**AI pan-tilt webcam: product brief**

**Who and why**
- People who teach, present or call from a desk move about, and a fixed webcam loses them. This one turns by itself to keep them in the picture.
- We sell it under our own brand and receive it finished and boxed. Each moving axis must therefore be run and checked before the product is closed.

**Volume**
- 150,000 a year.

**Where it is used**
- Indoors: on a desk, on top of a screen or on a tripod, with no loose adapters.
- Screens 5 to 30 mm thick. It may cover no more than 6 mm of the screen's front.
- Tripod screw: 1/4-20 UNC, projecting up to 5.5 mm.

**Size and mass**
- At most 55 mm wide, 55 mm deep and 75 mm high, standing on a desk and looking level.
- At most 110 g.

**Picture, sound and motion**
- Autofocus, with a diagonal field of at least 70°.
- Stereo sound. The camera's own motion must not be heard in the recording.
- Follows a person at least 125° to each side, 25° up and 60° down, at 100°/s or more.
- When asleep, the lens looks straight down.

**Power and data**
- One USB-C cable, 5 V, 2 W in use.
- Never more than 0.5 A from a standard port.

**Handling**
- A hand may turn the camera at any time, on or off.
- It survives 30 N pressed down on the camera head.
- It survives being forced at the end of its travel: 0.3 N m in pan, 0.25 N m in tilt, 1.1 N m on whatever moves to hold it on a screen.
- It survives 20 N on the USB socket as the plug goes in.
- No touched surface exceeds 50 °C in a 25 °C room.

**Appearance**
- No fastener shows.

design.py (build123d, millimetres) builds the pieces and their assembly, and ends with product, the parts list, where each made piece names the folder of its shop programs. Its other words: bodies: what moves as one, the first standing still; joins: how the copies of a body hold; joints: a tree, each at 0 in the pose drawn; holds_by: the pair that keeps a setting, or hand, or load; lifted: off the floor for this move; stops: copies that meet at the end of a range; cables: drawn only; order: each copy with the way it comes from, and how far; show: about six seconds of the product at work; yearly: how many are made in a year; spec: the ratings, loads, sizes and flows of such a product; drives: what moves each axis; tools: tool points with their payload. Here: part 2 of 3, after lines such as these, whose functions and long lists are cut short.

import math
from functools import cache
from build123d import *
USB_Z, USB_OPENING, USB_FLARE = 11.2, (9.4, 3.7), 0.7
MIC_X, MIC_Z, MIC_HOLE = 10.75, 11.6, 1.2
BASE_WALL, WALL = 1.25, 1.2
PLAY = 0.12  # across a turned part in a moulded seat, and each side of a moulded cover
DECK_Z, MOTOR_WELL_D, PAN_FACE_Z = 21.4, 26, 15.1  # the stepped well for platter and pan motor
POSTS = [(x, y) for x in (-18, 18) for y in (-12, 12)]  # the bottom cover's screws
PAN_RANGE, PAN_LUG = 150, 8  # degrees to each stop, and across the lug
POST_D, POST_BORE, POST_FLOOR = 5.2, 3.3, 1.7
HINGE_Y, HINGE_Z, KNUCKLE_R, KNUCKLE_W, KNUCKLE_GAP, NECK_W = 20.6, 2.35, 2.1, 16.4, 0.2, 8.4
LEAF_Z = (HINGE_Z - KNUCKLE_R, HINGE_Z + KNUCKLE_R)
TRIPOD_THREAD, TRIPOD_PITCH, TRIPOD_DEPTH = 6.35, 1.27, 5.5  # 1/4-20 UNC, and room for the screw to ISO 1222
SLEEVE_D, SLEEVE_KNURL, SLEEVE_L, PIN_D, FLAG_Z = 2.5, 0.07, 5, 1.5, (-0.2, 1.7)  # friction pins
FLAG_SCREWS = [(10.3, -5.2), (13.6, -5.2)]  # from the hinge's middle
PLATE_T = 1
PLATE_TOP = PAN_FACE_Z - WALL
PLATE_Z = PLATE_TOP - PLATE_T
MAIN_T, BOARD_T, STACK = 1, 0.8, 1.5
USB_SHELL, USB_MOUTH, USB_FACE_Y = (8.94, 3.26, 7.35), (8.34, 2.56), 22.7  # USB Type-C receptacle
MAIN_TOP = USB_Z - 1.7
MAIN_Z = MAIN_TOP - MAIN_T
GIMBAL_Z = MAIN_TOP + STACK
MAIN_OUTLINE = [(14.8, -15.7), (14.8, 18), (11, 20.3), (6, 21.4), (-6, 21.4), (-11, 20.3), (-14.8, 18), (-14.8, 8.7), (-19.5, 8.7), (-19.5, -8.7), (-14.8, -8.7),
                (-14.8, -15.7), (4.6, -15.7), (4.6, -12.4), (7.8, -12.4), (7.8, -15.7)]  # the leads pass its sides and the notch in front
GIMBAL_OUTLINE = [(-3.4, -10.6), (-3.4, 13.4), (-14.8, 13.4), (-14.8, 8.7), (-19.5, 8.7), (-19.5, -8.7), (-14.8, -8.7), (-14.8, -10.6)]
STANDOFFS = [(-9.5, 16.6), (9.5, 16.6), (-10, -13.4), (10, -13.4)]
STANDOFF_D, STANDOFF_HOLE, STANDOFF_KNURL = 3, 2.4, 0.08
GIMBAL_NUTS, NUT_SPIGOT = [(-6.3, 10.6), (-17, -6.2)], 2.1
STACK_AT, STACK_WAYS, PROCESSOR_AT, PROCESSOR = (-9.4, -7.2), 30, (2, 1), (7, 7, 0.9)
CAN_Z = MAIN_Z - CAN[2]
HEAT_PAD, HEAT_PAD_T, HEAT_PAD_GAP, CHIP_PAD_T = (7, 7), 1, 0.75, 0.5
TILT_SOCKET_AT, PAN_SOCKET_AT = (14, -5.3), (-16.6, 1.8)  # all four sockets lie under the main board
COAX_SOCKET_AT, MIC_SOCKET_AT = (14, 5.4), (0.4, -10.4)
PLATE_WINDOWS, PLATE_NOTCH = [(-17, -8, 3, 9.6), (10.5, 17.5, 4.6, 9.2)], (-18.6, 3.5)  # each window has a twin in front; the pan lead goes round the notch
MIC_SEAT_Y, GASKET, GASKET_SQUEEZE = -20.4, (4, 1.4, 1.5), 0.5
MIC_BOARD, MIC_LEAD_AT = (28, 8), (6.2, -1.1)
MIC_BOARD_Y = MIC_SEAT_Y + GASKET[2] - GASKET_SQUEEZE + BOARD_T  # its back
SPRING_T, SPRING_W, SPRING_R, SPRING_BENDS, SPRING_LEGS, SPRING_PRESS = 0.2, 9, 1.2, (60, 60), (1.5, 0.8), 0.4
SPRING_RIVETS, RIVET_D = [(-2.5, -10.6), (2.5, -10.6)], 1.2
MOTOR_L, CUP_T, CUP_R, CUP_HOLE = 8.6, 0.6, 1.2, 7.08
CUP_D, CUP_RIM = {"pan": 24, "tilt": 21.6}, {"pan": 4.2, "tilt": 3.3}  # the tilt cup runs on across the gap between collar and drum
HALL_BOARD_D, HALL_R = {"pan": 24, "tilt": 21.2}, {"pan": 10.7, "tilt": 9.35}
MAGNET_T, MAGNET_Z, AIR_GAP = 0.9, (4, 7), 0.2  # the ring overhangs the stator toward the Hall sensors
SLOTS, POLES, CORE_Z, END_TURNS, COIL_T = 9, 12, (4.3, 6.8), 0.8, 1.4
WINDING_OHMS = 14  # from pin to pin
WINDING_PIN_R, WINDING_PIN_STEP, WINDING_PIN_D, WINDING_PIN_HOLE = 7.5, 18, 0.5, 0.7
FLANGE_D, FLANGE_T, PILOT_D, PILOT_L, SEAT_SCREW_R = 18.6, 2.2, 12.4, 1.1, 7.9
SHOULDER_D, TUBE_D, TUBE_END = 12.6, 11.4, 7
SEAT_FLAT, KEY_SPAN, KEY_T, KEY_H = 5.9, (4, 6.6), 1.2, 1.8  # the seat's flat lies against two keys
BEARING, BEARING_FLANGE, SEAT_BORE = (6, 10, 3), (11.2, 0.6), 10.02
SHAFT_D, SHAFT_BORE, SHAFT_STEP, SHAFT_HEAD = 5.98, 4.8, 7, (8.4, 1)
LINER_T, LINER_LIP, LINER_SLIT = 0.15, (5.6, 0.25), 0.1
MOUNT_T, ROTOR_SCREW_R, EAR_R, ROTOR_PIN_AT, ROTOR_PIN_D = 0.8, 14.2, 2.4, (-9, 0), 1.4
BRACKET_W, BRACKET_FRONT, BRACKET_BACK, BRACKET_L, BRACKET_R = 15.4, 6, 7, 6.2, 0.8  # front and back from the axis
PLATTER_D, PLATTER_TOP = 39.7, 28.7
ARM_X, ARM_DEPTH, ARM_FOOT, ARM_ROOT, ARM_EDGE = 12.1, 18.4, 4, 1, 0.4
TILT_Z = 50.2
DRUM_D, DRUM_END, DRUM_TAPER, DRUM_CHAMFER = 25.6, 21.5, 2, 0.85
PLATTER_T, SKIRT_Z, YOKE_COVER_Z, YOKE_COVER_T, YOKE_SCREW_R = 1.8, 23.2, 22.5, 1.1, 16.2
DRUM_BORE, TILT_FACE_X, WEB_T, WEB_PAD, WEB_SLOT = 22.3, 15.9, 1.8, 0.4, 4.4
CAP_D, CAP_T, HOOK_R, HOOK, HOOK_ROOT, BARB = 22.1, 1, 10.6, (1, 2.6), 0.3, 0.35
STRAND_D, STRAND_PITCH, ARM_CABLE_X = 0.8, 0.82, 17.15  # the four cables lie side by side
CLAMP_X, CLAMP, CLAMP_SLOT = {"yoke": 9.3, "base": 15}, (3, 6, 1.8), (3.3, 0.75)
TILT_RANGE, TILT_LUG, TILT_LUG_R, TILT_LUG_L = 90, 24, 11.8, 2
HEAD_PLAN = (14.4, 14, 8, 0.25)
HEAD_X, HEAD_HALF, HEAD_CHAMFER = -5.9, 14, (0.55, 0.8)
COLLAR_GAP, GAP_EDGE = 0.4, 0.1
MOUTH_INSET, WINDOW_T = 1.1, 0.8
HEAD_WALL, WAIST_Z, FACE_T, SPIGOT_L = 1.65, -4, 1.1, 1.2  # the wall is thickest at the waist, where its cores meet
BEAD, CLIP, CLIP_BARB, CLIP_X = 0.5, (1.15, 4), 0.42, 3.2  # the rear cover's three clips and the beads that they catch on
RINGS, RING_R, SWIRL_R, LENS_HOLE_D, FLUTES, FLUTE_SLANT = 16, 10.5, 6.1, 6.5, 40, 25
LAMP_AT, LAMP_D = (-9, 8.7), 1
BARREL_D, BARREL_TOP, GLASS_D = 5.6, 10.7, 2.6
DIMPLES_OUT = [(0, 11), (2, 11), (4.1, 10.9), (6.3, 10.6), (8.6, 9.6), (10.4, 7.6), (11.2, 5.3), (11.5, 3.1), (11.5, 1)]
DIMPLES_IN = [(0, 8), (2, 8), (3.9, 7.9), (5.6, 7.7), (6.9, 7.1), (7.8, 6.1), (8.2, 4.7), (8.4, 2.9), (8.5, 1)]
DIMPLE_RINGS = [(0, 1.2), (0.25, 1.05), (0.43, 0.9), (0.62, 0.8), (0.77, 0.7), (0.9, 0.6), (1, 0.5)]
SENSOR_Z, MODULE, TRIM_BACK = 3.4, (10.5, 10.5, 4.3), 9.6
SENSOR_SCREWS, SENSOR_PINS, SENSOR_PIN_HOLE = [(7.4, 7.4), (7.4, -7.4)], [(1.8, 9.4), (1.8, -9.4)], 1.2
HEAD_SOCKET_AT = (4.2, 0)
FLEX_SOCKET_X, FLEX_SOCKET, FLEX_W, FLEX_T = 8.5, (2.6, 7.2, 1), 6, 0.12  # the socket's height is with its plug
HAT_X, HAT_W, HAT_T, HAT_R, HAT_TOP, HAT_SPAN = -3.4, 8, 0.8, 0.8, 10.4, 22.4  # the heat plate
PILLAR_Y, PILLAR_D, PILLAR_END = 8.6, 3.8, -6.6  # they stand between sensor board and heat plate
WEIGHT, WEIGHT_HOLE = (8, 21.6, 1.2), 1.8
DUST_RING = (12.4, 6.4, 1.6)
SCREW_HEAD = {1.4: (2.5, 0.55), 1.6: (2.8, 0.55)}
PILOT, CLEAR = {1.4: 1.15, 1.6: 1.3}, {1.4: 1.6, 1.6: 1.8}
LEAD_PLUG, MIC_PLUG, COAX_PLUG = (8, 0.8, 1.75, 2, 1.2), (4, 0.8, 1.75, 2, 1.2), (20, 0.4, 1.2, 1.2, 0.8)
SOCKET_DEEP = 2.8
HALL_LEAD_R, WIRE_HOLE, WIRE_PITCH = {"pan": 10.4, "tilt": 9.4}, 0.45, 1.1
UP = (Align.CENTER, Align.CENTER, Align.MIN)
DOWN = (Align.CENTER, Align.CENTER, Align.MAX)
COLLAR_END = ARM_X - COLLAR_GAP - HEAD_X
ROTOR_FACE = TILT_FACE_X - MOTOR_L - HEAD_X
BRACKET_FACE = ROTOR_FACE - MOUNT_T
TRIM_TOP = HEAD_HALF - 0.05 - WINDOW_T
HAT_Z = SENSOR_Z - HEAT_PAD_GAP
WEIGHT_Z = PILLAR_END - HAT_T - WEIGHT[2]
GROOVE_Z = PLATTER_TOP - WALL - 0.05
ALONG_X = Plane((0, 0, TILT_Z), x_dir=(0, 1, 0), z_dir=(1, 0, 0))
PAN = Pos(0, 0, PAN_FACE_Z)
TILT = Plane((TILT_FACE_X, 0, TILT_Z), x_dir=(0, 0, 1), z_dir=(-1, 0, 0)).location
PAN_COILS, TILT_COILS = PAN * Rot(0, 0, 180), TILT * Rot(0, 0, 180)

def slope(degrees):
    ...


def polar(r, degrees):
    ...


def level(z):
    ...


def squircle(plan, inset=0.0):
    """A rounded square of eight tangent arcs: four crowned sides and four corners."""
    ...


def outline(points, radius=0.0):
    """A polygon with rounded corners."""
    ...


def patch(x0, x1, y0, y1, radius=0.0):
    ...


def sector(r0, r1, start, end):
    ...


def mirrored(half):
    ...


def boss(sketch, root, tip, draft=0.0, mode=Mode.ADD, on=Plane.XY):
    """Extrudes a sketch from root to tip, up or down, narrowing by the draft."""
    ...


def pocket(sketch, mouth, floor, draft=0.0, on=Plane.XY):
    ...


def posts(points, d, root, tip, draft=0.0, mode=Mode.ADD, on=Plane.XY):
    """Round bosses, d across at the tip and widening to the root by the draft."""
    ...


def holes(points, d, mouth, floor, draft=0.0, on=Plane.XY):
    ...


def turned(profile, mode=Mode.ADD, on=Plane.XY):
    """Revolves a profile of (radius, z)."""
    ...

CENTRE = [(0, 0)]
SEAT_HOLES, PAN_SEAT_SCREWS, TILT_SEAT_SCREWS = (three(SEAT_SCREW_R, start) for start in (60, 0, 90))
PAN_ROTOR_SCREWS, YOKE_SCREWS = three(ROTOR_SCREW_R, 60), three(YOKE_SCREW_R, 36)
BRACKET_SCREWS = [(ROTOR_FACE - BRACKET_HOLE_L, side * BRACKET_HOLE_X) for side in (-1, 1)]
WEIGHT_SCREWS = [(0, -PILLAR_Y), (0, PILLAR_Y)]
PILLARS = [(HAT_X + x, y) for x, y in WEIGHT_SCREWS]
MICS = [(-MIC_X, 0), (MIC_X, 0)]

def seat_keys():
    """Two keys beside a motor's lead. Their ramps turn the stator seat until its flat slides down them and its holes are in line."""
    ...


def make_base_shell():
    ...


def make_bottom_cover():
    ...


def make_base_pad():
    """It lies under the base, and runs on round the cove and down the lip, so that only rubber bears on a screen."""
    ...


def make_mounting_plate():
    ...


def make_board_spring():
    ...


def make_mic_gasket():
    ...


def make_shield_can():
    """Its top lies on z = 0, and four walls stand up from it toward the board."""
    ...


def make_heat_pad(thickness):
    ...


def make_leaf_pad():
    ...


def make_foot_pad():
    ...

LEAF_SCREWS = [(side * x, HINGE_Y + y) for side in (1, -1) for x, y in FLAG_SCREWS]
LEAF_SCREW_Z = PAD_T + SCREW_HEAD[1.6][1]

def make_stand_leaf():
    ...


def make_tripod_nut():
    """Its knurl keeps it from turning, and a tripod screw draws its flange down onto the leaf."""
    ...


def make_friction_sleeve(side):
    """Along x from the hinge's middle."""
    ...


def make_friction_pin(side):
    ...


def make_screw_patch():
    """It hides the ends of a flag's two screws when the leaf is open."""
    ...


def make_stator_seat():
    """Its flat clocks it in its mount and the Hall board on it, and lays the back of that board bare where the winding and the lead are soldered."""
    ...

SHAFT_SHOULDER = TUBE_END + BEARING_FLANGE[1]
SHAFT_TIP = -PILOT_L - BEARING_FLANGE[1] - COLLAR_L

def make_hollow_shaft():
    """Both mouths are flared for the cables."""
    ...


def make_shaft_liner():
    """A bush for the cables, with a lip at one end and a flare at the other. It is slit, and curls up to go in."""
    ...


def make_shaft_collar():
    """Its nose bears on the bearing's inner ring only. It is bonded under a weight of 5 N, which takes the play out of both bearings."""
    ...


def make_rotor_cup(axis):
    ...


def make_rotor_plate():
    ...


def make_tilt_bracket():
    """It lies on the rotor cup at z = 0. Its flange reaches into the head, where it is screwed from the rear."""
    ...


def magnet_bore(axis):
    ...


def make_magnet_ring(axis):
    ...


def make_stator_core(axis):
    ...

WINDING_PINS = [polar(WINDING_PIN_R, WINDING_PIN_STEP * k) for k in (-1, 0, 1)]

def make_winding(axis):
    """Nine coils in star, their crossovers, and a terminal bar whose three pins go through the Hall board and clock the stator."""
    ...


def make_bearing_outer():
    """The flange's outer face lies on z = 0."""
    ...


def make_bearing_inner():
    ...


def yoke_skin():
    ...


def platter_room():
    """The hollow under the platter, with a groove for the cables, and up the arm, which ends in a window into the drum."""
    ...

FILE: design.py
@cache
def drum_room():
    """The tilt motor's side of the drum, with the arc slot for the head's stop on top, away from the arm."""
    r, sweep = DRUM_BORE / 2, TILT_RANGE + TILT_LUG / 2
    with BuildPart() as room:
        turned([(0, ARM_X - 1), (r + 0.1, ARM_X - 1), (r, TILT_FACE_X), (0, TILT_FACE_X)], on=ALONG_X)
        boss(sector(r - 1, TILT_LUG_R + 0.15, 90 - sweep, 90 + sweep), ARM_X - 1, ARM_X - COLLAR_GAP + TILT_LUG_L + 0.3, on=ALONG_X)
        pilot = (PILOT_D + PLAY) / 2
        turned([(0, TILT_FACE_X), (pilot + 0.3, TILT_FACE_X), (pilot, TILT_FACE_X + 0.3), (pilot, TILT_FACE_X + WEB_T), (0, TILT_FACE_X + WEB_T)], on=ALONG_X)
        for side in (1, -1):  # windows for the cap's hooks
            boss(patch(side * (HOOK_R - HOOK[0] - BARB - 0.2), side * (HOOK_R + 0.03), -HOOK[1] / 2 - 0.2, HOOK[1] / 2 + 0.2), TILT_FACE_X, TILT_FACE_X + WEB_T, on=ALONG_X)
        boss(patch(-WEB_SLOT / 2, WEB_SLOT / 2, -10.4, 0), TILT_FACE_X, TILT_FACE_X + WEB_T, on=ALONG_X)  # the cables' way down
        add(TILT_COILS * seat_keys(), mode=Mode.SUBTRACT)
    return room.part


@cache
def cap_room():
    web, r = TILT_FACE_X + WEB_T, CAP_D / 2 + PLAY
    with BuildPart() as room:
        turned([(0, web), (r - 0.5, web), (r - 0.45, DRUM_END - CAP_T), (r, DRUM_END - CAP_T), (r + 0.03, DRUM_END + 1), (0, DRUM_END + 1)], on=ALONG_X)
        boss(patch(-HOOK_R - BARB - 0.05, HOOK_R + BARB + 0.05, -HOOK[1] / 2 - 0.2, HOOK[1] / 2 + 0.2), web, DRUM_END - CAP_T, on=ALONG_X)  # room for the barbs
        holes(TILT_SEAT_SCREWS, 3, web, web + WEB_PAD, on=ALONG_X)
        posts(TILT_SEAT_SCREWS, CLEAR[1.6], web + WEB_PAD, TILT_FACE_X, on=ALONG_X)
    return room.part


@cache
def make_yoke():
    with BuildPart() as yoke:
        add(yoke_skin())
        for hollow in (platter_room(), drum_room(), cap_room()):
            add(hollow, mode=Mode.SUBTRACT)
        boss(sector(PLATTER_D / 2 - 1.1, PLATTER_D / 2 - 0.05, -PAN_LUG / 2, PAN_LUG / 2), SKIRT_Z, DECK_Z + 0.4)
    return yoke.part


@cache
def make_yoke_cover():
    """It passes over the pan motor, and three notches clock it on the heads of the rotor's screws."""
    bore, r, notch = CUP_D["pan"] / 2 + 0.4, PLATTER_D / 2 - WALL - 0.15, SCREW_HEAD[1.4][0] + 2 * PLAY
    with BuildPart() as cover:
        turned([(bore + 0.3, 0), (r, 0), (r, YOKE_COVER_T - 0.3), (r - 0.3, YOKE_COVER_T), (bore, YOKE_COVER_T), (bore, 0.3)])
        holes(YOKE_SCREWS, CLEAR[1.4], 0, YOKE_COVER_T)
        with BuildSketch(), PolarLocations(bore, 3, 60):
            SlotCenterToCenter(2 * (ROTOR_SCREW_R - bore), notch)
        extrude(amount=YOKE_COVER_T, mode=Mode.SUBTRACT)
    return cover.part


@cache
def make_cable_clamp():
    """A soft saddle that is stuck over the laid cables, one on each side of the pan shaft, so that they twist in the shaft only. Its feet lie on z = 0."""
    with BuildPart() as clamp:
        boss(patch(-CLAMP[0] / 2, CLAMP[0] / 2, -CLAMP[1] / 2, CLAMP[1] / 2, 0.5), 0, -CLAMP[2], 2)
        pocket(patch(-CLAMP[0], CLAMP[0], -CLAMP_SLOT[0] / 2, CLAMP_SLOT[0] / 2), 0, -CLAMP_SLOT[1])
    return clamp.part


HOOK_L = DRUM_END - TILT_FACE_X - 0.05


@cache
def make_drum_cap():
    """Its outer face lies on z = 0; two hooks snap behind the drum's web, at 2 % of strain."""
    r, inner = CAP_D / 2, HOOK_R - HOOK[0]
    with BuildPart() as cap:
        turned([(0, 0), (r, 0), (r - 0.02, CAP_T - 0.1), (r - 0.1, CAP_T), (0, CAP_T)])
        for side in (1, -1):
            with BuildSketch(Plane.XZ) as hook:
                add(outline([(side * x, z) for x, z in [(inner - 0.5, 0.5), (r - 0.11, 0.5), (r - 0.11, CAP_T), (HOOK_R, CAP_T), (HOOK_R, HOOK_L), (HOOK_R + BARB, HOOK_L + 0.2), (HOOK_R + BARB, HOOK_L + 0.4),
                                                        (HOOK_R - 0.1, HOOK_L + 1.3), (inner + 0.35, HOOK_L + 1.3), (inner, HOOK_L - 0.1), (inner - 0.05, CAP_T), (inner - 0.5, CAP_T)]]))
                fillet(hook.vertices().group_by(Axis.Y)[1].sort_by(Axis.X)[1:3], HOOK_ROOT)
            extrude(amount=HOOK[1] / 2, both=True)
    return cap.part


# ---------------------------------------------------------------- head

@cache
def head_skin():
    with BuildPart() as skin:
        boss(squircle(HEAD_PLAN), -HEAD_HALF, HEAD_HALF)
        posts(CENTRE, DRUM_D, 0, COLLAR_END, on=Plane.YZ)
        fillet([e for e in skin.edges() if abs(math.hypot((e @ 0.4).Y, (e @ 0.4).Z) - DRUM_D / 2) < 0.01 and 1 < (e @ 0.4).X < COLLAR_END - 1 and e.geom_type != GeomType.LINE], 0.35)
        chamfer(skin.edges().group_by(Axis.X)[-1], GAP_EDGE)
        for end in (0, -1):
            face = skin.faces().sort_by(Axis.Z)[end]
            chamfer(face.edges(), *HEAD_CHAMFER, reference=face)
    return skin.part


# Where each of the rear cover's clips meets the shell's wall at the waist, with x pointing outward.
CLIP_SEATS = [Pos(CLIP_X, side * (HEAD_PLAN[1] - HEAD_WALL - 0.18)) * Rot(0, 0, side * 90) for side in (1, -1)] + [Pos(HEAD_WALL + 0.03 - HEAD_PLAN[0], 0) * Rot(0, 0, 180)]
BLOCK_Z = (MOUNT_T - BRACKET_BACK, -1.6)


def block_holes():
    with BuildPart() as bores:
        posts(BRACKET_SCREWS, PILOT[1.6], BLOCK_Z[0], BLOCK_Z[1] - 0.9)
    return bores.part


@cache
def head_room():
    """The way through the head, with a ledge in each mouth, the wall and blocks that carry the tilt bracket, the camera's two pillars and the clips' beads."""
    wall, reach = BRACKET_FACE - WALL, HEAD_HALF - FACE_T - SPIGOT_L - 0.1
    with BuildPart() as bead:
        with BuildSketch(Plane.XZ):
            add(outline([(1, WAIST_Z), (-BEAD, WAIST_Z), (-BEAD, WAIST_Z - 0.4), (0.3, WAIST_Z - 2), (1, WAIST_Z - 2)]))
        extrude(amount=CLIP[1] / 2, both=True)
    with BuildPart() as room:
        for way, ledge in ((1, TRIM_TOP - FACE_T), (-1, FACE_T - HEAD_HALF)):
            boss(squircle(HEAD_PLAN, MOUTH_INSET), ledge, way * (HEAD_HALF + 1))
            boss(squircle(HEAD_PLAN, HEAD_WALL - abs(ledge - WAIST_Z) * slope(0.6)), ledge, WAIST_Z, 0.6)
        with BuildSketch(Plane.XZ):
            add(outline([(wall, WAIST_Z), (wall + 0.15, -reach), (20, -reach), (20, reach), (wall + 0.15, reach)]))
        extrude(amount=15, both=True, mode=Mode.SUBTRACT)
        for x, y in BRACKET_SCREWS:
            pocket(patch(x - 1.7, wall + 1, y - 1.7, y + 1.7, 0.8), *BLOCK_Z)
        add(block_holes())
        for x, y in PILLARS:
            for end in (SENSOR_Z, PILLAR_END):
                holes([(x, y)], PILLAR_D - 2 * abs(end - WAIST_Z) * slope(0.5), WAIST_Z, end, 0.5)
                pocket(patch(x - 0.55, x + 0.55, y, math.copysign(HEAD_PLAN[1], y)), WAIST_Z, end - math.copysign(0.3, end), 0.5)
        posts(PILLARS, CLEAR[1.6], PILLAR_END, SENSOR_Z)
        add([seat * bead.part for seat in CLIP_SEATS], mode=Mode.SUBTRACT)
    return room.part


@cache
def collar_room():
    """The shaft's head pilots in the wall and six ribs fit round the rotor cup; the bracket's flange goes through a slot."""
    r, pilot, wall, corner = CUP_D["tilt"] / 2 + PLAY, (SHAFT_HEAD[0] + PLAY) / 2, BRACKET_FACE - WALL - 0.01, 1.5
    back, flange, half = -BRACKET_BACK - PLAY, BLOCK_Z[0], BRACKET_W / 2 + PLAY
    with BuildPart() as rib:
        with BuildSketch(Plane.XY):
            add(outline([(BRACKET_FACE, r + 0.2), (BRACKET_FACE, r - PLAY), (COLLAR_END - 0.7, r - PLAY), (COLLAR_END - 0.3, r + 0.2)]))
        extrude(amount=0.6, both=True)
    with BuildPart() as room:
        turned([(0, BRACKET_FACE + corner + 1), (r + 0.01, BRACKET_FACE + corner + 1), (r + 0.04, COLLAR_END - 0.2), (r + 0.2, COLLAR_END), (0, COLLAR_END)], on=Plane.YZ)
        add([Rot(60 * k, 0, 0) * rib.part for k in range(6)], mode=Mode.SUBTRACT)
        turned([(0, wall), (pilot - 0.02, wall), (pilot, BRACKET_FACE - 0.3), (pilot + 0.3, BRACKET_FACE), (r - corner, BRACKET_FACE), (r - PLAY, BRACKET_FACE + corner - PLAY),
                (r - PLAY, BRACKET_FACE + corner + 1), (0, BRACKET_FACE + corner + 1)], on=Plane.YZ)
        with BuildSketch(Plane.XZ):
            add(outline([(wall, back), (ROTOR_FACE + 0.5, back), (ROTOR_FACE + 0.5, 0), (BRACKET_FACE, 0), (BRACKET_FACE, flange + BRACKET_R), (BRACKET_FACE - BRACKET_R, flange), (wall, flange)]))
        extrude(amount=half, both=True)
    return room.part


@cache
def make_head_shell():
    with BuildPart() as shell:
        add(head_skin())
        add(head_room(), mode=Mode.SUBTRACT)
        add(collar_room(), mode=Mode.SUBTRACT)
        # The stop lug runs in the drum's arc slot, outside the rotor cup and the Hall board.
        boss(sector(CUP_D["tilt"] / 2 + 0.2, TILT_LUG_R, -TILT_LUG / 2, TILT_LUG / 2), COLLAR_END - 0.3, COLLAR_END + TILT_LUG_L, on=Plane.YZ)
    return shell.part


def window_outline(grow=0.0):
    return squircle(HEAD_PLAN, MOUTH_INSET + PLAY - grow)


@cache
def make_window():
    with BuildPart() as window:
        boss(window_outline(), 0, WINDOW_T)
    return window.part


@cache
def make_lens_trim():
    back, hole, board = TRIM_TOP - FACE_T, LENS_HOLE_D / 2, SENSOR_Z + BOARD_T
    pitch, fall = (RING_R - SWIRL_R - 0.35) / RINGS, 0.055
    rings = [p for k in range(RINGS) for p in ((RING_R - 0.2 - k * pitch, TRIM_TOP - 0.2 - k * fall), (RING_R - 0.2 - (k + 0.5) * pitch, TRIM_TOP - 0.32 - k * fall))]
    edge, inner = (SWIRL_R - 0.1, TRIM_TOP - 1.4), (hole + 0.3, TRIM_BACK + 1)
    cone = (edge[1] - inner[1]) / (edge[0] - inner[0])
    tail = Vector(edge[0], 0) - Vector(polar(2.2, FLUTE_SLANT))
    with BuildPart() as trim:
        turned([(hole, TRIM_BACK), (4.7, TRIM_BACK), (SWIRL_R + 0.3, edge[1] - FACE_T), (SWIRL_R + 0.3, edge[1]), edge, inner, (hole, inner[1] - 0.2)])
        # Each flute starts at the swirl's rim and runs out toward the lens.
        start, end = Vector(edge[0], 0, edge[1] + 0.44), Vector(tail.X, -tail.Y, edge[1] - (edge[0] - tail.length) * cone + 0.6)
        way = (end - start).normalized()
        with PolarLocations(0, FLUTES), Locations(Plane(start - way * 0.25, z_dir=way)):
            Cylinder(0.55, (end - start).length + 0.4, align=UP, mode=Mode.SUBTRACT)
        with BuildPart():
            boss(window_outline(), back, TRIM_TOP)
            holes(CENTRE, 2 * RING_R, back, TRIM_TOP)
            turned([(RING_R, TRIM_TOP), *rings, (SWIRL_R + 0.15, TRIM_TOP - 1.1), (SWIRL_R - 0.15, edge[1]), (SWIRL_R - 0.15, edge[1] - FACE_T), (SWIRL_R + 0.3, edge[1] - FACE_T), (RING_R, back)])
        posts(SENSOR_SCREWS, 3.3, back + 0.1, board, 0.6)
        holes(SENSOR_SCREWS, PILOT[1.4], board, board + 4)
        posts(PILLARS, 3.5, back, board, 0.6)
        holes(PILLARS, PILOT[1.6], board, board + 4)
        posts(SENSOR_PINS, 1.9, back, board, 0.6)
        posts(SENSOR_PINS, SENSOR_PIN_HOLE - 0.2, board, SENSOR_Z)
        holes([LAMP_AT], LAMP_D + PLAY, back, TRIM_TOP)
    return trim.part


@cache
def make_light_guide():
    """From the lamp on the sensor board to the face of the trim."""
    low, back = SENSOR_Z + BOARD_T + 1.1, TRIM_TOP - FACE_T
    with BuildPart() as guide:
        turned([(0, low), (0.8, low), (1, back), (LAMP_D / 2, back), (LAMP_D / 2, TRIM_TOP), (0, TRIM_TOP)])
    return guide.part


@cache
def make_dust_ring():
    with BuildPart() as ring:
        posts(CENTRE, DUST_RING[0], 0, DUST_RING[2])
        holes(CENTRE, DUST_RING[1], 0, DUST_RING[2])
    return ring.part


def dimples():
    """(x, y, diameter): every second ring stands in the gaps of its neighbours."""
    def ring(quarter):
        right = [*quarter, *((x, -y) for x, y in quarter[::-1])]
        return [Vector(p) for p in (*right, *((-x, y) for x, y in right[-2:0:-1]))]
    for k, (share, d) in enumerate(DIMPLE_RINGS):
        points = [a + (b - a) * share for a, b in zip(ring(DIMPLES_OUT), ring(DIMPLES_IN))]
        for p, q in zip(points, [*points[1:], points[0]]):
            yield *list((p + q) / 2 if k % 2 else p)[:2], d


def clip():
    """One of the rear cover's clips, about its seat on the shell's wall."""
    root, face, catch = FACE_T - HEAD_HALF, -BEAD - 0.04, WAIST_Z + 0.03
    with BuildPart() as finger:
        with BuildSketch(Plane.XZ):
            add(outline([(face - CLIP[0] - 0.5, root), (face, root), (face, catch), (face + CLIP_BARB, catch), (face + CLIP_BARB, catch + 0.3), (face - 0.2, catch + 1.5),
                         (face - CLIP[0] + 0.1, catch + 1.5), (face - CLIP[0] - 0.1, root + 0.4)]))
        extrude(amount=CLIP[1] / 2, both=True)
    return finger.part


@cache
def make_rear_cover():
    """It carries nothing: a spigot centres it, and three clips hold it on its ledge."""
    inside = FACE_T - HEAD_HALF
    with BuildPart() as cover:
        boss(window_outline(), -HEAD_HALF, inside)
        boss(squircle(HEAD_PLAN, HEAD_WALL + 0.03), inside, inside + SPIGOT_L, 3)
        pocket(squircle(HEAD_PLAN, HEAD_WALL + 1.1), inside + SPIGOT_L + 0.1, inside, 3)
        add([seat * clip() for seat in CLIP_SEATS])
        add([Pos(x, y, -HEAD_HALF - 0.375 * d) * Solid.make_sphere(0.625 * d).rotate(Axis.X, 90).rotate(Axis.Y, 90) for x, y, d in dimples()], mode=Mode.SUBTRACT)
    return cover.part


def hat_line():
    """The heat plate's middle line, as (y, z)."""
    top, foot, leg = HAT_Z - HAT_T / 2, PILLAR_END - HAT_T / 2, (HAT_TOP - HAT_T) / 2
    return mirrored([(HAT_SPAN / 2, foot), (leg, foot), (leg, top)])


@cache
def make_heat_plate():
    with BuildPart() as plate:
        with BuildSketch(Plane.YZ):
            with BuildLine() as middle:
                FilletPolyline(*hat_line(), radius=HAT_R + HAT_T / 2)
            trace(middle.line, HAT_T)
        extrude(amount=HAT_W / 2, both=True)
        holes(WEIGHT_SCREWS, CLEAR[1.6], WEIGHT_Z, 0)
    return plate.part


def weight_outline():
    return patch(-WEIGHT[0] / 2, WEIGHT[0] / 2, -WEIGHT[1] / 2, WEIGHT[1] / 2, 2)


@cache
def make_counterweight():
    with BuildPart() as weight:
        boss(weight_outline(), 0, WEIGHT[2])
        holes(WEIGHT_SCREWS, WEIGHT_HOLE, 0, WEIGHT[2])
    return weight.part


@cache
def make_camera_module():
    """Holder, filter and sensor under the focus motor's can; it stands on z = 0."""
    with BuildPart() as module:
        with BuildSketch():
            RectangleRounded(*MODULE[:2], 1)
        extrude(amount=MODULE[2])
        chamfer(module.edges().group_by(Axis.Z)[-1], 0.3)
        holes(CENTRE, BARREL_D + 1.2, MODULE[2], 1.2)
    return module.part


@cache
def make_camera_flex():
    """The module's tail, which rises to its plug; the plug spreads the socket's contacts a little."""
    (across, along, high), edge = FLEX_SOCKET, MODULE[0] / 2
    with BuildPart() as flex:
        with BuildSketch(Plane.XZ):
            with BuildLine() as middle:
                FilletPolyline((edge, 0.3), (edge + 0.5, 0.3), (FLEX_SOCKET_X - across / 2 - 0.4, high + FLEX_T / 2), (FLEX_SOCKET_X, high + FLEX_T / 2), radius=0.8)
            trace(middle.line, FLEX_T)
        extrude(amount=FLEX_W / 2, both=True)
        boss(patch(FLEX_SOCKET_X - across / 2, FLEX_SOCKET_X + across / 2, -along / 2, along / 2), high - 0.05, high + 0.3)
        boss(patch(FLEX_SOCKET_X - across / 2 + 0.48, FLEX_SOCKET_X + across / 2 - 0.48, 0.6 - along / 2, along / 2 - 0.6), high, 0.25)
    return flex.part


@cache
def make_flex_socket():
    across, along, high = FLEX_SOCKET
    with BuildPart() as socket:
        boss(patch(-across / 2, across / 2, -along / 2, along / 2), 0, high - 0.2)
        pocket(patch(0.5 - across / 2, across / 2 - 0.5, 0.6 - along / 2, along / 2 - 0.6), high, 0.25)
    return socket.part


BARREL_L = BARREL_TOP - SENSOR_Z - BOARD_T


@cache
def make_lens_barrel():
    r, glass = BARREL_D / 2, GLASS_D / 2
    with BuildPart() as barrel:
        turned([(0, 1.2), (r + 0.6, 1.2), (r + 0.6, MODULE[2] - 0.2), (r, MODULE[2] - 0.2), (r, BARREL_L - 0.3), (r - 0.3, BARREL_L - 0.15), (r - 0.35, BARREL_L),
                (1.85, BARREL_L), (glass, BARREL_L - 0.35), (glass, BARREL_L - 1.2), (0, BARREL_L - 1.2)])
    return barrel.part


@cache
def make_lens_glass():
    r = GLASS_D / 2
    with BuildPart() as glass:
        with BuildSketch(Plane.XZ):
            with BuildLine():
                Polyline((0, BARREL_L - 0.1), (0, BARREL_L - 1.2), (r, BARREL_L - 1.2), (r, BARREL_L - 0.4))
                TangentArc((0, BARREL_L - 0.1), (r, BARREL_L - 0.4), tangent=(1, 0))
            make_face()
        revolve(axis=Axis.Z)
    return glass.part


# ---------------------------------------------------------------- boards

def board(shape, thickness, *drilled):
    with BuildPart() as bare:
        boss(shape, 0, thickness)
        for points, d in drilled:
            holes(points, d, 0, thickness)
    return bare.part


def main_outline():
    return outline(MAIN_OUTLINE, 1)


def gimbal_outline():
    return outline(GIMBAL_OUTLINE, 0.8)


def mic_outline():
    return patch(-MIC_BOARD[0] / 2, MIC_BOARD[0] / 2, -MIC_BOARD[1] / 2, MIC_BOARD[1] / 2, 0.8)


def sensor_outline():
    with BuildSketch() as shape:
        add(squircle(HEAD_PLAN, HEAD_WALL + 0.35))
        add(patch(-20, BRACKET_FACE - WALL - 0.4, -20, 20), mode=Mode.INTERSECT)
    return shape.sketch


def hall_outline(axis):
    """Its hole has the flat of the stator seat's shoulder."""
    with BuildSketch() as hole:
        Circle(SHOULDER_D / 2 + 0.1)
        add(patch(SEAT_FLAT + 0.05, FLANGE_D, -FLANGE_D, FLANGE_D), mode=Mode.SUBTRACT)
    with BuildSketch() as shape:
        Circle(HALL_BOARD_D[axis] / 2)
        add(hole.sketch, mode=Mode.SUBTRACT)
    return shape.sketch


HALL_WIRES = {axis: [polar(r, math.degrees((k - 3) * WIRE_PITCH / r)) for k in range(7)] for axis, r in HALL_LEAD_R.items()}
MIC_WIRES = [(-MIC_LEAD_AT[0] + i * WIRE_PITCH / 2, MIC_LEAD_AT[1] + j * WIRE_PITCH / 2) for i in (-1, 1) for j in (-1, 1)]


@cache
def make_main_board():
    return board(main_outline(), MAIN_T, (STANDOFFS, CLEAR[1.6]), (GIMBAL_NUTS, NUT_SPIGOT))


@cache
def make_gimbal_board():
    return board(gimbal_outline(), BOARD_T, (GIMBAL_NUTS, CLEAR[1.6]))


@cache
def make_mic_board():
    return board(mic_outline(), BOARD_T, (MICS, 0.5), (MIC_WIRES, WIRE_HOLE))


@cache
def make_sensor_board():
    return board(sensor_outline(), BOARD_T, (SENSOR_SCREWS, CLEAR[1.4]), (PILLARS, CLEAR[1.6]), (SENSOR_PINS, SENSOR_PIN_HOLE))


@cache
def make_hall_board(axis):
    return board(hall_outline(axis), BOARD_T, (HALL_WIRES[axis], WIRE_HOLE), (WINDING_PINS, WINDING_PIN_HOLE))


# ---------------------------------------------------------------- bought parts

@cache
def make_screw(d, length):
    """A flat-topped miniature screw with a Torx recess."""
    head, high = SCREW_HEAD[d]
    with BuildPart() as screw:
        turned([(0, -length), (d / 2 - 0.2, -length), (d / 2, 0.2 - length), (d / 2, 0), (head / 2, 0), (head / 2, high - 0.15), (head / 2 - 0.15, high), (0, high)])
        with BuildSketch(level(high)):
            RegularPolygon(0.42 * d, 6)
        extrude(amount=-0.4, mode=Mode.SUBTRACT)
    return screw.part


@cache
def make_rivet():
    grip, r = PLATE_T + SPRING_T, RIVET_D / 2
    with BuildPart() as rivet:
        turned([(0, 0.7), (r, 0.5), (1.05, 0), (r, 0), (r, -grip), (1.05, -grip), (r, -grip - 0.5), (0, -grip - 0.7)])
    return rivet.part


@cache
def make_standoff():
    with BuildPart() as standoff:
        posts(CENTRE, STANDOFF_D, 0, MAIN_TOP - PLATE_Z)
        posts(CENTRE, STANDOFF_HOLE + STANDOFF_KNURL, 0, PLATE_T)
        holes(CENTRE, 1.6, PLATE_T, MAIN_TOP - PLATE_Z)
    return standoff.part


@cache
def make_solder_nut():
    with BuildPart() as nut:
        posts(CENTRE, 3.3, 0, STACK)
        posts(CENTRE, NUT_SPIGOT - 0.1, 0, -0.7)
        holes(CENTRE, 1.6, STACK, -0.7)
    return nut.part


def plug_half(ways, pitch):
    return (ways - 1) * pitch / 2 + 0.7


@cache
def make_socket(ways, pitch, high, deep, _proud):
    """A side-entry header on z = 0, its mouth at x = 0 facing +x, with a keyway in its roof."""
    half = plug_half(ways, pitch)
    with BuildPart() as socket:
        boss(patch(-SOCKET_DEEP, 0, -half - 0.85, half + 0.85), 0, high)
        pocket(patch(-deep, 0, -half, half), 0.2, high - 0.3)
        pocket(patch(-deep, 0, 0.4, 1.2), high - 0.3, high)
    return socket.part


@cache
def make_plug(ways, pitch, high, deep, proud):
    half = plug_half(ways, pitch)
    with BuildPart() as plug:
        boss(patch(-deep, 0, -half, half), 0.2, high - 0.3)
        boss(patch(-deep, 0, 0.45, 1.15), high - 0.3, high - 0.05)
        boss(patch(0, proud, -half - 0.4, half + 0.4), 0.1, high)
    return plug.part


STACK_HALF = STACK_WAYS / 8 + 0.75  # two rows at 0.5


@cache
def make_stack_socket():
    with BuildPart() as socket:
        boss(patch(-STACK_HALF - 0.6, STACK_HALF + 0.6, -2.5, 2.5), 0, STACK - 0.35)
        pocket(patch(-STACK_HALF, STACK_HALF, -1.4, 1.4), STACK, 0.3)
        boss(patch(0.6 - STACK_HALF, STACK_HALF - 0.6, -0.7, 0.7), 0.3, STACK - 0.45)
    return socket.part


@cache
def make_stack_header():
    with BuildPart() as header:
        boss(patch(-STACK_HALF, STACK_HALF, -1.4, 1.4), 0.35, STACK)
        pocket(patch(0.6 - STACK_HALF, STACK_HALF - 0.6, -0.7, 0.7), 0, STACK - 0.3)
    return header.part


@cache
def make_processor():
    with BuildPart() as chip:
        Box(*PROCESSOR, align=DOWN)
    return chip.part

@cache
def make_usb_shell():
    """USB Type-C receptacle; the middle of its mouth is the origin, facing +z."""
    with BuildPart() as shell:
        with BuildSketch():
            SlotOverall(*USB_SHELL[:2])
            SlotOverall(*USB_MOUTH, mode=Mode.SUBTRACT)
        extrude(amount=-USB_SHELL[2])
        for z in (-2.6, -6.7):  # its feet
            boss(patch(-3, 3, MAIN_TOP - USB_Z, -USB_MOUTH[1] / 2 - 0.1), z - 0.6, z + 0.6)
    return shell.part


@cache
def make_usb_tongue():
    with BuildPart() as tongue:
        with BuildSketch(level(-6.2)):
            SlotOverall(*USB_MOUTH)
        extrude(amount=6.2 - USB_SHELL[2])
        boss(patch(-3.35, 3.35, -0.35, 0.35, 0.2), -6.2, -1.75)
    return tongue.part


# ---------------------------------------------------------------- assembly

FLIP = Rot(180, 0, 0)
HEAD = Pos(HEAD_X, 0, TILT_Z) * Plane.XZ.location
HINGE = Pos(0, HINGE_Y, HINGE_Z)
MIC = Plane((0, MIC_BOARD_Y - BOARD_T, MIC_Z), x_dir=(-1, 0, 0), z_dir=(0, 1, 0)).location
USB = Plane((0, USB_FACE_Y, USB_Z), x_dir=(-1, 0, 0), z_dir=(0, 1, 0)).location
BEARING_SEATS = [Pos(0, 0, SHAFT_SHOULDER) * FLIP, Pos(0, 0, -PILOT_L - BEARING_FLANGE[1])]
BEARINGS = [motor * seat for motor in (PAN, TILT) for seat in BEARING_SEATS]
LEAD_SOCKETS = [Pos(*PAN_SOCKET_AT, MAIN_Z) * Rot(0, 0, 180) * FLIP, Pos(*TILT_SOCKET_AT, MAIN_Z) * FLIP]
COAX_SOCKETS = [Pos(*COAX_SOCKET_AT, MAIN_Z) * FLIP, HEAD * Pos(*HEAD_SOCKET_AT, SENSOR_Z) * FLIP]
MIC_SOCKET = Pos(*MIC_SOCKET_AT, MAIN_Z) * FLIP
CLAMPS = [Pos(CLAMP_X["yoke"], 0, GROOVE_Z), Pos(CLAMP_X["base"], 0, PLATE_Z)]
LENS = HEAD * Pos(0, 0, SENSOR_Z + BOARD_T)


def spots(frame, points, z, turn=Location()):
    return [frame * Pos(x, y, z) * turn for x, y in points]


WORLD = Location()
ROTOR_SCREWS = spots(PAN, PAN_ROTOR_SCREWS, MOTOR_L, FLIP)
SMALL_SCREWS = [*spots(WORLD, YOKE_SCREWS, YOKE_COVER_Z, FLIP), *spots(HEAD, SENSOR_SCREWS, SENSOR_Z, FLIP)]
CASE_SCREWS = spots(WORLD, POSTS, PLATE_Z - POST_FLOOR, FLIP)
HEAD_SCREWS, CAMERA_SCREWS = spots(HEAD, BRACKET_SCREWS, -BRACKET_BACK, FLIP), spots(HEAD, PILLARS, WEIGHT_Z, FLIP)
SEAT_SCREWS = [*spots(WORLD, PAN_SEAT_SCREWS, PLATE_Z, FLIP), *spots(ALONG_X.location, TILT_SEAT_SCREWS, TILT_FACE_X + WEB_T + WEB_PAD)]
SHORT_SCREWS = [*spots(WORLD, STANDOFFS, MAIN_Z, FLIP), *spots(WORLD, GIMBAL_NUTS, GIMBAL_Z + BOARD_T), *spots(WORLD, LEAF_SCREWS, LEAF_SCREW_Z, FLIP)]
SCREW_PATCHES = spots(HINGE, [(side * (FLAG_SCREWS[0][0] + FLAG_SCREWS[1][0]) / 2, FLAG_SCREWS[0][1]) for side in (1, -1)], FLAG_Z[1])
SCREWS = {"Rotor screw": (1.4, 3.5), "Small screw": (1.4, 4), "Case screw": (1.6, 6), "Head screw": (1.6, 4), "Camera screw": (1.6, 16), "Seat screw": (1.6, 4), "Short screw": (1.6, 3)}

if __name__ == "__main__":
    assembly = Compound(children=[
        WORLD * make_base_shell(),  # Base shell-1
        WORLD * make_bottom_cover(),  # Bottom cover-1
        WORLD * make_base_pad(),  # Base pad-1
        Pos(0, 0, PLATE_Z) * make_mounting_plate(),  # Mounting plate-1
        *[place * make_standoff() for place in spots(WORLD, STANDOFFS, PLATE_Z)],  # Standoff
        Pos(0, 0, PLATE_Z) * make_board_spring(),  # Board spring-1
        *[place * make_rivet() for place in spots(WORLD, SPRING_RIVETS, PLATE_TOP)],  # Rivet
        Pos(0, 0, MAIN_Z) * make_main_board(),  # Main board-1
        USB * make_usb_shell(),  # USB shell-1
        USB * make_usb_tongue(),  # USB tongue-1
        Pos(*PROCESSOR_AT, MAIN_Z) * make_processor(),  # Processor-1
        Pos(*PROCESSOR_AT, MAIN_Z - PROCESSOR[2] - CHIP_PAD_T) * make_heat_pad(CHIP_PAD_T),  # Chip pad-1
        Pos(*PROCESSOR_AT, CAN_Z) * make_shield_can(),  # Shield can-1
        Pos(*PROCESSOR_AT, CAN_Z - HEAT_PAD_T) * make_heat_pad(HEAT_PAD_T),  # Heat pad-1
        *[place * make_solder_nut() for place in spots(WORLD, GIMBAL_NUTS, MAIN_TOP)],  # Solder nut
        Pos(*STACK_AT, MAIN_TOP) * make_stack_socket(),  # Stack socket-1
        Pos(*STACK_AT, MAIN_TOP) * make_stack_header(),  # Stack header-1
        Pos(0, 0, GIMBAL_Z) * make_gimbal_board(),  # Gimbal board-1
        *[place * make_socket(*LEAD_PLUG) for place in LEAD_SOCKETS],  # Motor socket
        *[place * make_plug(*LEAD_PLUG) for place in LEAD_SOCKETS],  # Motor plug
        *[place * make_socket(*COAX_PLUG) for place in COAX_SOCKETS],  # Coax socket
        *[place * make_plug(*COAX_PLUG) for place in COAX_SOCKETS],  # Coax plug
        MIC_SOCKET * make_socket(*MIC_PLUG),  # Microphone socket-1
        MIC_SOCKET * make_plug(*MIC_PLUG),  # Microphone plug-1
        MIC * make_mic_board(),  # Microphone board-1
        *[place * make_mic_gasket() for place in spots(MIC, MICS, -GASKET[2])],  # Microphone gasket
        HINGE * make_friction_sleeve(1),  # Right friction sleeve-1
        HINGE * make_friction_pin(1),  # Right friction pin-1
        HINGE * make_friction_sleeve(-1),  # Left friction sleeve-1
        HINGE * make_friction_pin(-1),  # Left friction pin-1
        WORLD * make_stand_leaf(),  # Stand leaf-1
        WORLD * make_tripod_nut(),  # Tripod nut-1
        WORLD * make_leaf_pad(),  # Leaf pad-1
        WORLD * make_foot_pad(),  # Foot pad-1
        *[place * make_screw_patch() for place in SCREW_PATCHES],  # Screw patch
        *[motor * make_stator_seat() for motor in (PAN_COILS, TILT_COILS)],  # Stator seat
        *[place * make_bearing_outer() for place in BEARINGS],  # Bearing outer ring
        *[place * make_bearing_inner() for place in BEARINGS],  # Bearing inner ring
        *[motor * make_hollow_shaft() for motor in (PAN, TILT)],  # Hollow shaft
        *[motor * Pos(0, 0, SHAFT_TIP) * make_shaft_collar() for motor in (PAN, TILT)],  # Shaft collar
        *[motor * make_shaft_liner() for motor in (PAN, TILT)],  # Shaft liner
        PAN_COILS * Pos(0, 0, FLANGE_T) * make_hall_board("pan"),  # Pan Hall board-1
        PAN_COILS * make_stator_core("pan"),  # Pan stator-1
        PAN_COILS * make_winding("pan"),  # Pan winding-1
        PAN * make_magnet_ring("pan"),  # Pan magnet ring-1
        PAN * make_rotor_cup("pan"),  # Pan rotor cup-1
        PAN * Pos(0, 0, MOTOR_L) * make_rotor_plate(),  # Pan rotor plate-1
        WORLD * make_yoke(),  # Yoke-1
        *[place * make_cable_clamp() for place in CLAMPS],  # Cable clamp
        Pos(0, 0, YOKE_COVER_Z) * make_yoke_cover(),  # Yoke cover-1
        ALONG_X.location * Pos(0, 0, DRUM_END) * FLIP * make_drum_cap(),  # Drum cap-1
        TILT_COILS * Pos(0, 0, FLANGE_T) * make_hall_board("tilt"),  # Tilt Hall board-1
        TILT_COILS * make_stator_core("tilt"),  # Tilt stator-1
        TILT_COILS * make_winding("tilt"),  # Tilt winding-1
        TILT * make_magnet_ring("tilt"),  # Tilt magnet ring-1
        TILT * make_rotor_cup("tilt"),  # Tilt rotor cup-1
        TILT * Pos(0, 0, MOTOR_L) * make_tilt_bracket(),  # Tilt bracket-1
        HEAD * make_head_shell(),  # Head shell-1
        HEAD * make_lens_trim(),  # Lens trim-1
        HEAD * Pos(0, 0, TRIM_TOP) * make_window(),  # Window-1
        HEAD * Pos(*LAMP_AT) * make_light_guide(),  # Light guide-1
        LENS * Pos(0, 0, MODULE[2]) * make_dust_ring(),  # Dust ring-1
        HEAD * Pos(0, 0, SENSOR_Z) * make_sensor_board(),  # Sensor board-1
        LENS * make_camera_module(),  # Camera module-1
        LENS * make_camera_flex(),  # Camera flex-1
        LENS * Pos(FLEX_SOCKET_X, 0) * make_flex_socket(),  # Camera socket-1
        LENS * make_lens_barrel(),  # Lens barrel-1
        LENS * make_lens_glass(),  # Lens glass-1
        HEAD * Pos(HAT_X, 0, HAT_Z) * make_heat_pad(HEAT_PAD_T),  # Heat pad-2
        HEAD * Pos(HAT_X, 0) * make_heat_plate(),  # Heat plate-1
        HEAD * Pos(HAT_X, 0, WEIGHT_Z) * make_counterweight(),  # Counterweight-1
        HEAD * make_rear_cover(),  # Rear cover-1
        *[place * make_screw(*SCREWS["Small screw"]) for place in SMALL_SCREWS],  # Small screw
        *[place * make_screw(*SCREWS["Rotor screw"]) for place in ROTOR_SCREWS],  # Rotor screw
        *[place * make_screw(*SCREWS["Case screw"]) for place in CASE_SCREWS],  # Case screw
        *[place * make_screw(*SCREWS["Head screw"]) for place in HEAD_SCREWS],  # Head screw
        *[place * make_screw(*SCREWS["Camera screw"]) for place in CAMERA_SCREWS],  # Camera screw
        *[place * make_screw(*SCREWS["Seat screw"]) for place in SEAT_SCREWS],  # Seat screw
        *[place * make_screw(*SCREWS["Short screw"]) for place in SHORT_SCREWS],  # Short screw
    ])


# ---------------------------------------------------------------- product

SHELL, BLACK, RUBBER, MASK = "#3d3d40 plastic", "black plastic", "#303032 rubber", "green"
LEAD_COLOURS = {-1: "#c0281e rubber", 1: "#d8b428 rubber"}
X, Y, Z = ([1, 0, 0], [-1, 0, 0]), ([0, 1, 0], [0, -1, 0]), ([0, 0, 1], [0, 0, -1])


def made(name, material, finish, **more):
    return {name: {"folder": name.lower().replace(" ", "_"), "material": material, "finish": finish, **more}}


def bought(name, what, material, finish, grams, **more):
    return {name: {"bought": what, "material": material, "finish": finish, "grams": grams, **more}}


def tapped(points, z0, z1, d=1.6, pitch=0.35):
    return [{"male": False, "d": d, "pitch": pitch, "from": [x, y, z0], "to": [x, y, z1]} for x, y in points]


def screw(name, kind, pitch, grams):
    d, length = SCREWS[name]
    return bought(name, f"{kind}{d} x {length}, wafer head, Torx T{3 if d < 1.5 else 4}{', thread-lock patch' if pitch > 0 else ''}", "bolt steel 23MnB4", "blackened steel", grams,
                  threads=[{"male": True, "d": d, "pitch": pitch, "from": [0, 0, 0], "to": [0, 0, -length]}])


def motor_pieces(axis, core, copper, magnet, finish):
    """A bonded ring with rounded poles keeps teeth and cup out of saturation, and the cogging low."""
    name, stator = axis.title(), f"wound stator for a frameless brushless gimbal motor, {SLOTS} slots, {magnet_bore(axis) - 2 * AIR_GAP:.1f} x {CORE_Z[1] - CORE_Z[0]:.1f}, 5 V {WINDING_OHMS} ohm, three pins"
    return {**bought(f"{name} stator", stator, "electrical steel M270-35A", "steel", core),
            **bought(f"{name} winding", stator, "copper", "copper", copper),
            **bought(f"{name} magnet ring", f"rotor ring of a frameless brushless gimbal motor, bonded NdFeB, Br 0.75 T, {POLES} poles, near-sinusoidal, bore {magnet_bore(axis):.1f}",
                     "neodymium", "black paint", magnet),
            **made(f"{name} rotor cup", "stainless steel 430", finish),
            **made(f"{name} Hall board", "FR4", MASK)}


def friction_pieces(name, side):
    unit = f"miniature torque hinge insert {SLEEVE_D} x {SLEEVE_L}, knurled, {name.lower()}, 0.05 N m"
    return {**bought(f"{name} friction sleeve", unit, "spring steel", "blackened steel", 0.13),
            **bought(f"{name} friction pin", unit, "stainless steel 420", "blackened steel", 0.35, threads=tapped([(side * x, y) for x, y in FLAG_SCREWS], *FLAG_Z))}


def connector(name, what, grams, finish="white plastic"):
    return {**bought(f"{name} socket", f"{what}, side-entry board header", "PA6-GF30", finish, grams), **bought(f"{name} plug", f"{what}, keyed cable plug", "PA6-GF30", finish, grams)}


def copies(name, *numbers):
    return [f"{name}-{k}" for k in numbers]


def put(names, way, travel=15):
    return {"put": [names] if isinstance(names, str) else names, "from": way, "travel": travel}


def first(name):
    return {"put": [name]}


def rings(k):
    return [f"Bearing outer ring-{k}", f"Bearing inner ring-{k}"]


def plugged(name, out, away, before=2.2):
    """A plug is brought before its socket, and pushed in."""
    return {"put": [name], "path": [[before * v for v in out], [22 * v for v in away]]}


def motor_groups(name, k, mount, way):
    """One motor, built aside and run on the bench before it goes in; way points from the seat to the rotor and back."""
    return [{"group": f"{name} rotor", "steps": [first(f"{name} rotor cup-1"), put(mount, way[0]), put(f"Hollow shaft-{k}", way[0]), put(f"Shaft liner-{k}", way[0]), put(f"{name} magnet ring-1", way[1])]},
            {"group": f"{name} motor", "steps": [first(f"Stator seat-{k}"), put(f"{name} Hall board-1", way[0]), put([f"{name} stator-1", f"{name} winding-1"], way[0]),
                                                 put(rings(2 * k - 1), way[0]), put(rings(2 * k), way[1]), put(f"@{name} rotor", way[0]), put(f"Shaft collar-{k}", way[1])]}]


def motor_joins(name, k, mount):
    seat, shaft, cup = f"Stator seat-{k}", f"Hollow shaft-{k}", f"{name} rotor cup-1"
    return [[shaft, mount, "weld"], [mount, cup, "weld"],  # by laser, round the shaft's head and through the lap
            [f"{name} magnet ring-1", cup, "glue"], [f"Shaft collar-{k}", shaft, "glue"], [f"{name} stator-1", seat, "glue"],
            [f"{name} Hall board-1", seat, "glue"], [f"{name} winding-1", f"{name} Hall board-1", "solder"],
            [f"Shaft liner-{k}", shaft, "snap"],
            *[[ring, seat, "glue"] for ring in copies("Bearing outer ring", 2 * k - 1, 2 * k)],
            *[[ring, shaft, "glue"] for ring in copies("Bearing inner ring", 2 * k - 1, 2 * k)]]


def rotor_copies(name, k):
    return [f"{name} rotor cup-1", f"{name} magnet ring-1", f"Hollow shaft-{k}", f"Shaft collar-{k}", f"Shaft liner-{k}", *copies("Bearing inner ring", 2 * k - 1, 2 * k)]


def plug_end(place, plug, across=0.0):
    return list((place * Pos(plug[4], across, plug[2] / 2 + 0.05)).position)


def through_yoke(y):
    """Down the arm, under the platter's clamp, through the pan shaft and under the plate's clamp."""
    x, high, low, top, bend = ARM_CABLE_X, GROOVE_Z - STRAND_D / 2, MAIN_TOP + 1.1, PLATE_Z - STRAND_D / 2, 3
    return [["yoke", [x, y, high + bend], Z[1]], ["yoke", [x - bend, y, high], X[1]], ["yoke", [bend, y, high], X[1]], ["yoke", [0, y, high - bend], Z[1]],
            ["base", [0, y, low + bend], Z[1]], ["base", [bend, y, low], X[0]], ["base", [CLAMP_X["base"] - CLAMP[0] / 2, y, top], X[0]]]


def round_the_board(start, end, way):
    """A half turn from start, over the main board's edge, to a plug under it; way is along x, outward."""
    a, b = Vector(start), Vector(start[0], *end[1:])
    apex = (a + b) / 2 + Vector(way) * (b - a).length / 2
    return [["base", list(a), way], ["base", list(apex), list((b - a).normalized())], ["base", list(b), list(-Vector(way))], ["base", end, list(-Vector(way))]]


def camera_cable(k):
    """One of two bundles of ten micro-coaxes."""
    y, turn, bend = (1 + k / 2) * STRAND_PITCH, TILT_FACE_X + 1.4, 2.5
    return {"d": STRAND_D, "finish": "black rubber", "through": [
        ["head", plug_end(COAX_SOCKETS[1], COAX_PLUG, -k * 1.4), X[0]], ["head", [TILT_FACE_X - MOTOR_L, k * STRAND_PITCH / 2, TILT_Z + k * 0.2], X[0]],
        ["yoke", [turn, k * STRAND_PITCH / 2, TILT_Z], X[0]], ["yoke", [turn + bend, k * STRAND_PITCH / 2, TILT_Z - bend], Z[1]],
        ["yoke", [ARM_CABLE_X, y, TILT_Z - 11], Z[1]], *through_yoke(y),
        *round_the_board([CLAMP_X["base"] + CLAMP[0] / 2, y, PLATE_Z - STRAND_D / 2], plug_end(COAX_SOCKETS[0], COAX_PLUG, -k * 1.4), X[0])]}


def tilt_lead(k):
    """The three phases, or the Hall sensors' four wires."""
    y, x, z, bend = (k / 2 - 1) * STRAND_PITCH, TILT_FACE_X - FLANGE_T, TILT_Z - HALL_LEAD_R["tilt"], 2.5
    return {"d": STRAND_D, "finish": LEAD_COLOURS[k], "through": [
        ["yoke", [x, (k - 1) * WIRE_PITCH / 2, z], X[0]], ["yoke", [x + bend, y, z - bend], Z[1]], *through_yoke(y),
        *round_the_board([CLAMP_X["base"] + CLAMP[0] / 2, y, PLATE_Z - STRAND_D / 2], plug_end(LEAD_SOCKETS[1], LEAD_PLUG, -k * 1.4), X[0])]}


def pan_lead(k):
    """Out through the well's window, and along the top of the mounting plate."""
    x, y, top, low = -HALL_LEAD_R["pan"], k * WIRE_PITCH, PAN_FACE_Z + FLANGE_T, PLATE_TOP + 0.5
    return {"d": STRAND_D, "finish": LEAD_COLOURS[k], "through": [
        ["base", [x, y, top], Z[1]], ["base", [x - top + low, y, low], X[1]], *round_the_board([PLATE_NOTCH[0] + 0.3, y, low], plug_end(LEAD_SOCKETS[0], LEAD_PLUG, k * WIRE_PITCH), X[1])]}


def microphone_lead():
    """Down through the notch in the main board."""
    (x, drop), end, bend = MIC_LEAD_AT, plug_end(MIC_SOCKET, MIC_PLUG), 2.8
    start, low = Vector(x, MIC_BOARD_Y, MIC_Z + drop), Vector(x, end[1] - bend, end[2])
    return {"d": 0.9, "finish": "white rubber", "through": [
        ["base", list(start), Y[0]], ["base", list((start + low) / 2), [0, 2, -3]], ["base", list(low), Y[0]], ["base", [x - bend, *end[1:]], X[1]], ["base", end, X[1]]]}


CAMERA_UNIT = "autofocus camera module, 1/2.8 inch CMOS, six-element lens f/1.8, 78 degrees, on a flex with a 20-way plug"
USB_UNIT = "USB Type-C receptacle, 16 pins, top mount"
BEARING_UNIT = "flanged shielded ball bearing MF106ZZ 6 x 10 x 3"

product = {
    "name": "AI pan-tilt webcam",
    "yearly": 150000,
    "pieces": {
        **made("Base shell", "PC-ABS", SHELL), **made("Yoke", "PC-ABS", SHELL), **made("Yoke cover", "PC-ABS", SHELL), **made("Drum cap", "PC-ABS", SHELL),
        **made("Head shell", "PC-ABS", SHELL), **made("Rear cover", "PC-ABS", SHELL), **made("Lens trim", "PC", "#1e1e20 plastic"),
        **made("Window", "acrylic", "clear"), **made("Light guide", "PC", "clear"), **made("Dust ring", "foam", "black foam"),
        **made("Bottom cover", "zinc", "#3d3d40 paint"), **made("Stand leaf", "aluminium A380", "#3d3d40 paint"),
        **made("Tripod nut", "free-cutting steel 11SMnPb30", "blackened steel", threads=tapped(CENTRE, LEAF_Z[0], LEAF_Z[1] - 0.05, TRIPOD_THREAD, TRIPOD_PITCH)),
        **made("Base pad", "silicone", RUBBER), **made("Leaf pad", "silicone", RUBBER), **made("Foot pad", "silicone", RUBBER),
        **made("Screw patch", "silicone", "black rubber"),
        **made("Microphone gasket", "foam", "black foam"), **made("Cable clamp", "rubber EPDM", "black rubber"),
        **made("Chip pad", "silicone", "#7f9fc0 rubber"), **made("Heat pad", "silicone", "#7f9fc0 rubber"),
        **made("Mounting plate", "aluminium 5052-H32", "aluminium"), **made("Heat plate", "aluminium 5052-H32", "aluminium"),
        **made("Board spring", "stainless spring steel 301", "stainless steel", flexible=True), **made("Shield can", "nickel silver", "nickel"),
        **made("Counterweight", "steel DC01", "zinc steel"),
        **made("Main board", "FR4", MASK), **made("Gimbal board", "FR4", MASK), **made("Microphone board", "FR4", "black"), **made("Sensor board", "FR4", "black"),
        **made("Stator seat", "aluminium 6061-T6", "aluminium", threads=tapped(SEAT_HOLES, 0, FLANGE_T)),
        **made("Hollow shaft", "stainless steel 304", "stainless steel"), **made("Shaft collar", "brass C360", "brass"),
        **made("Pan rotor plate", "stainless steel 430", "stainless steel"), **made("Tilt bracket", "stainless steel 430", "blackened steel"),
        **bought("Shaft liner", f"PTFE sleeving {SHAFT_BORE} x {LINER_T}, cut, flared and slit", "PTFE", "white plastic", 0.07, flexible=True),
        **motor_pieces("pan", 1.9, 1.9, 1.1, "stainless steel"), **motor_pieces("tilt", 1.5, 1.1, 0.97, "blackened steel"),
        **bought("Bearing outer ring", BEARING_UNIT, "bearing steel 100Cr6", "steel", 0.62), **bought("Bearing inner ring", BEARING_UNIT, "bearing steel 100Cr6", "steel", 0.23),
        **friction_pieces("Right", 1), **friction_pieces("Left", -1),
        **bought("Camera module", CAMERA_UNIT, "stainless steel 304", "nickel", 1.0), **bought("Lens barrel", CAMERA_UNIT, "PC", "#2c2c2e plastic", 0.2),
        **bought("Lens glass", CAMERA_UNIT, "glass", "#1c2a66 plastic", 0.02),  # clear glass, whose coating shines blue
        **bought("Camera flex", CAMERA_UNIT, "FR4", "#b06a20 plastic", 0.05), **bought("Camera socket", "board-to-board receptacle, 20 ways at 0.4, 1.0 mated", "PA6-GF30", BLACK, 0.02),
        **bought("USB shell", USB_UNIT, "stainless steel 304", "blackened steel", 0.45), **bought("USB tongue", USB_UNIT, "PA6-GF30", BLACK, 0.15),
        **bought("Processor", "video and tracking processor with stacked memory, QFN-56 7 x 7, 0.8 W", "epoxy", BLACK, 0.13),
        **bought("Stack socket", "Molex SlimStack 54722-0304 board-to-board receptacle, 1.5 mated", "PA6-GF30", BLACK, 0.09),
        **bought("Stack header", "Molex SlimStack 55560-0301 board-to-board plug", "PA6-GF30", BLACK, 0.05),
        **connector("Motor", "JST SUR connector, 8 ways, 0.5 A", 0.05), **connector("Microphone", "JST SUR connector, 4 ways, 0.5 A", 0.03),
        **connector("Coax", "micro-coax connector, 20 ways at 0.4", 0.08, "nickel"),
        **bought("Standoff", "knurled broaching standoff M1.6 x 3.4", "stainless steel 303", "stainless steel", 0.15, threads=tapped(CENTRE, MAIN_TOP - PLATE_Z, PLATE_T)),
        **bought("Solder nut", "surface-mount spacer M1.6 x 1.5, Wuerth WA-SMSI", "free-cutting steel 11SMnPb30", "tin", 0.08, threads=tapped(CENTRE, STACK, -0.7)),
        "Rivet": {"bought": f"RIVET {RIVET_D}x{PLATE_T + SPRING_T}"},
        **screw("Small screw", "thread-forming screw for plastics ", -0.5, 0.06), **screw("Rotor screw", "thread-forming screw for plastics ", -0.5, 0.06),
        **screw("Case screw", "thread-forming screw for plastics ", -0.64, 0.1), **screw("Head screw", "thread-forming screw for plastics ", -0.64, 0.08),
        **screw("Camera screw", "thread-forming screw for plastics ", -0.64, 0.22),
        **screw("Seat screw", "machine screw M", 0.35, 0.08), **screw("Short screw", "machine screw M", 0.35, 0.06),
    },
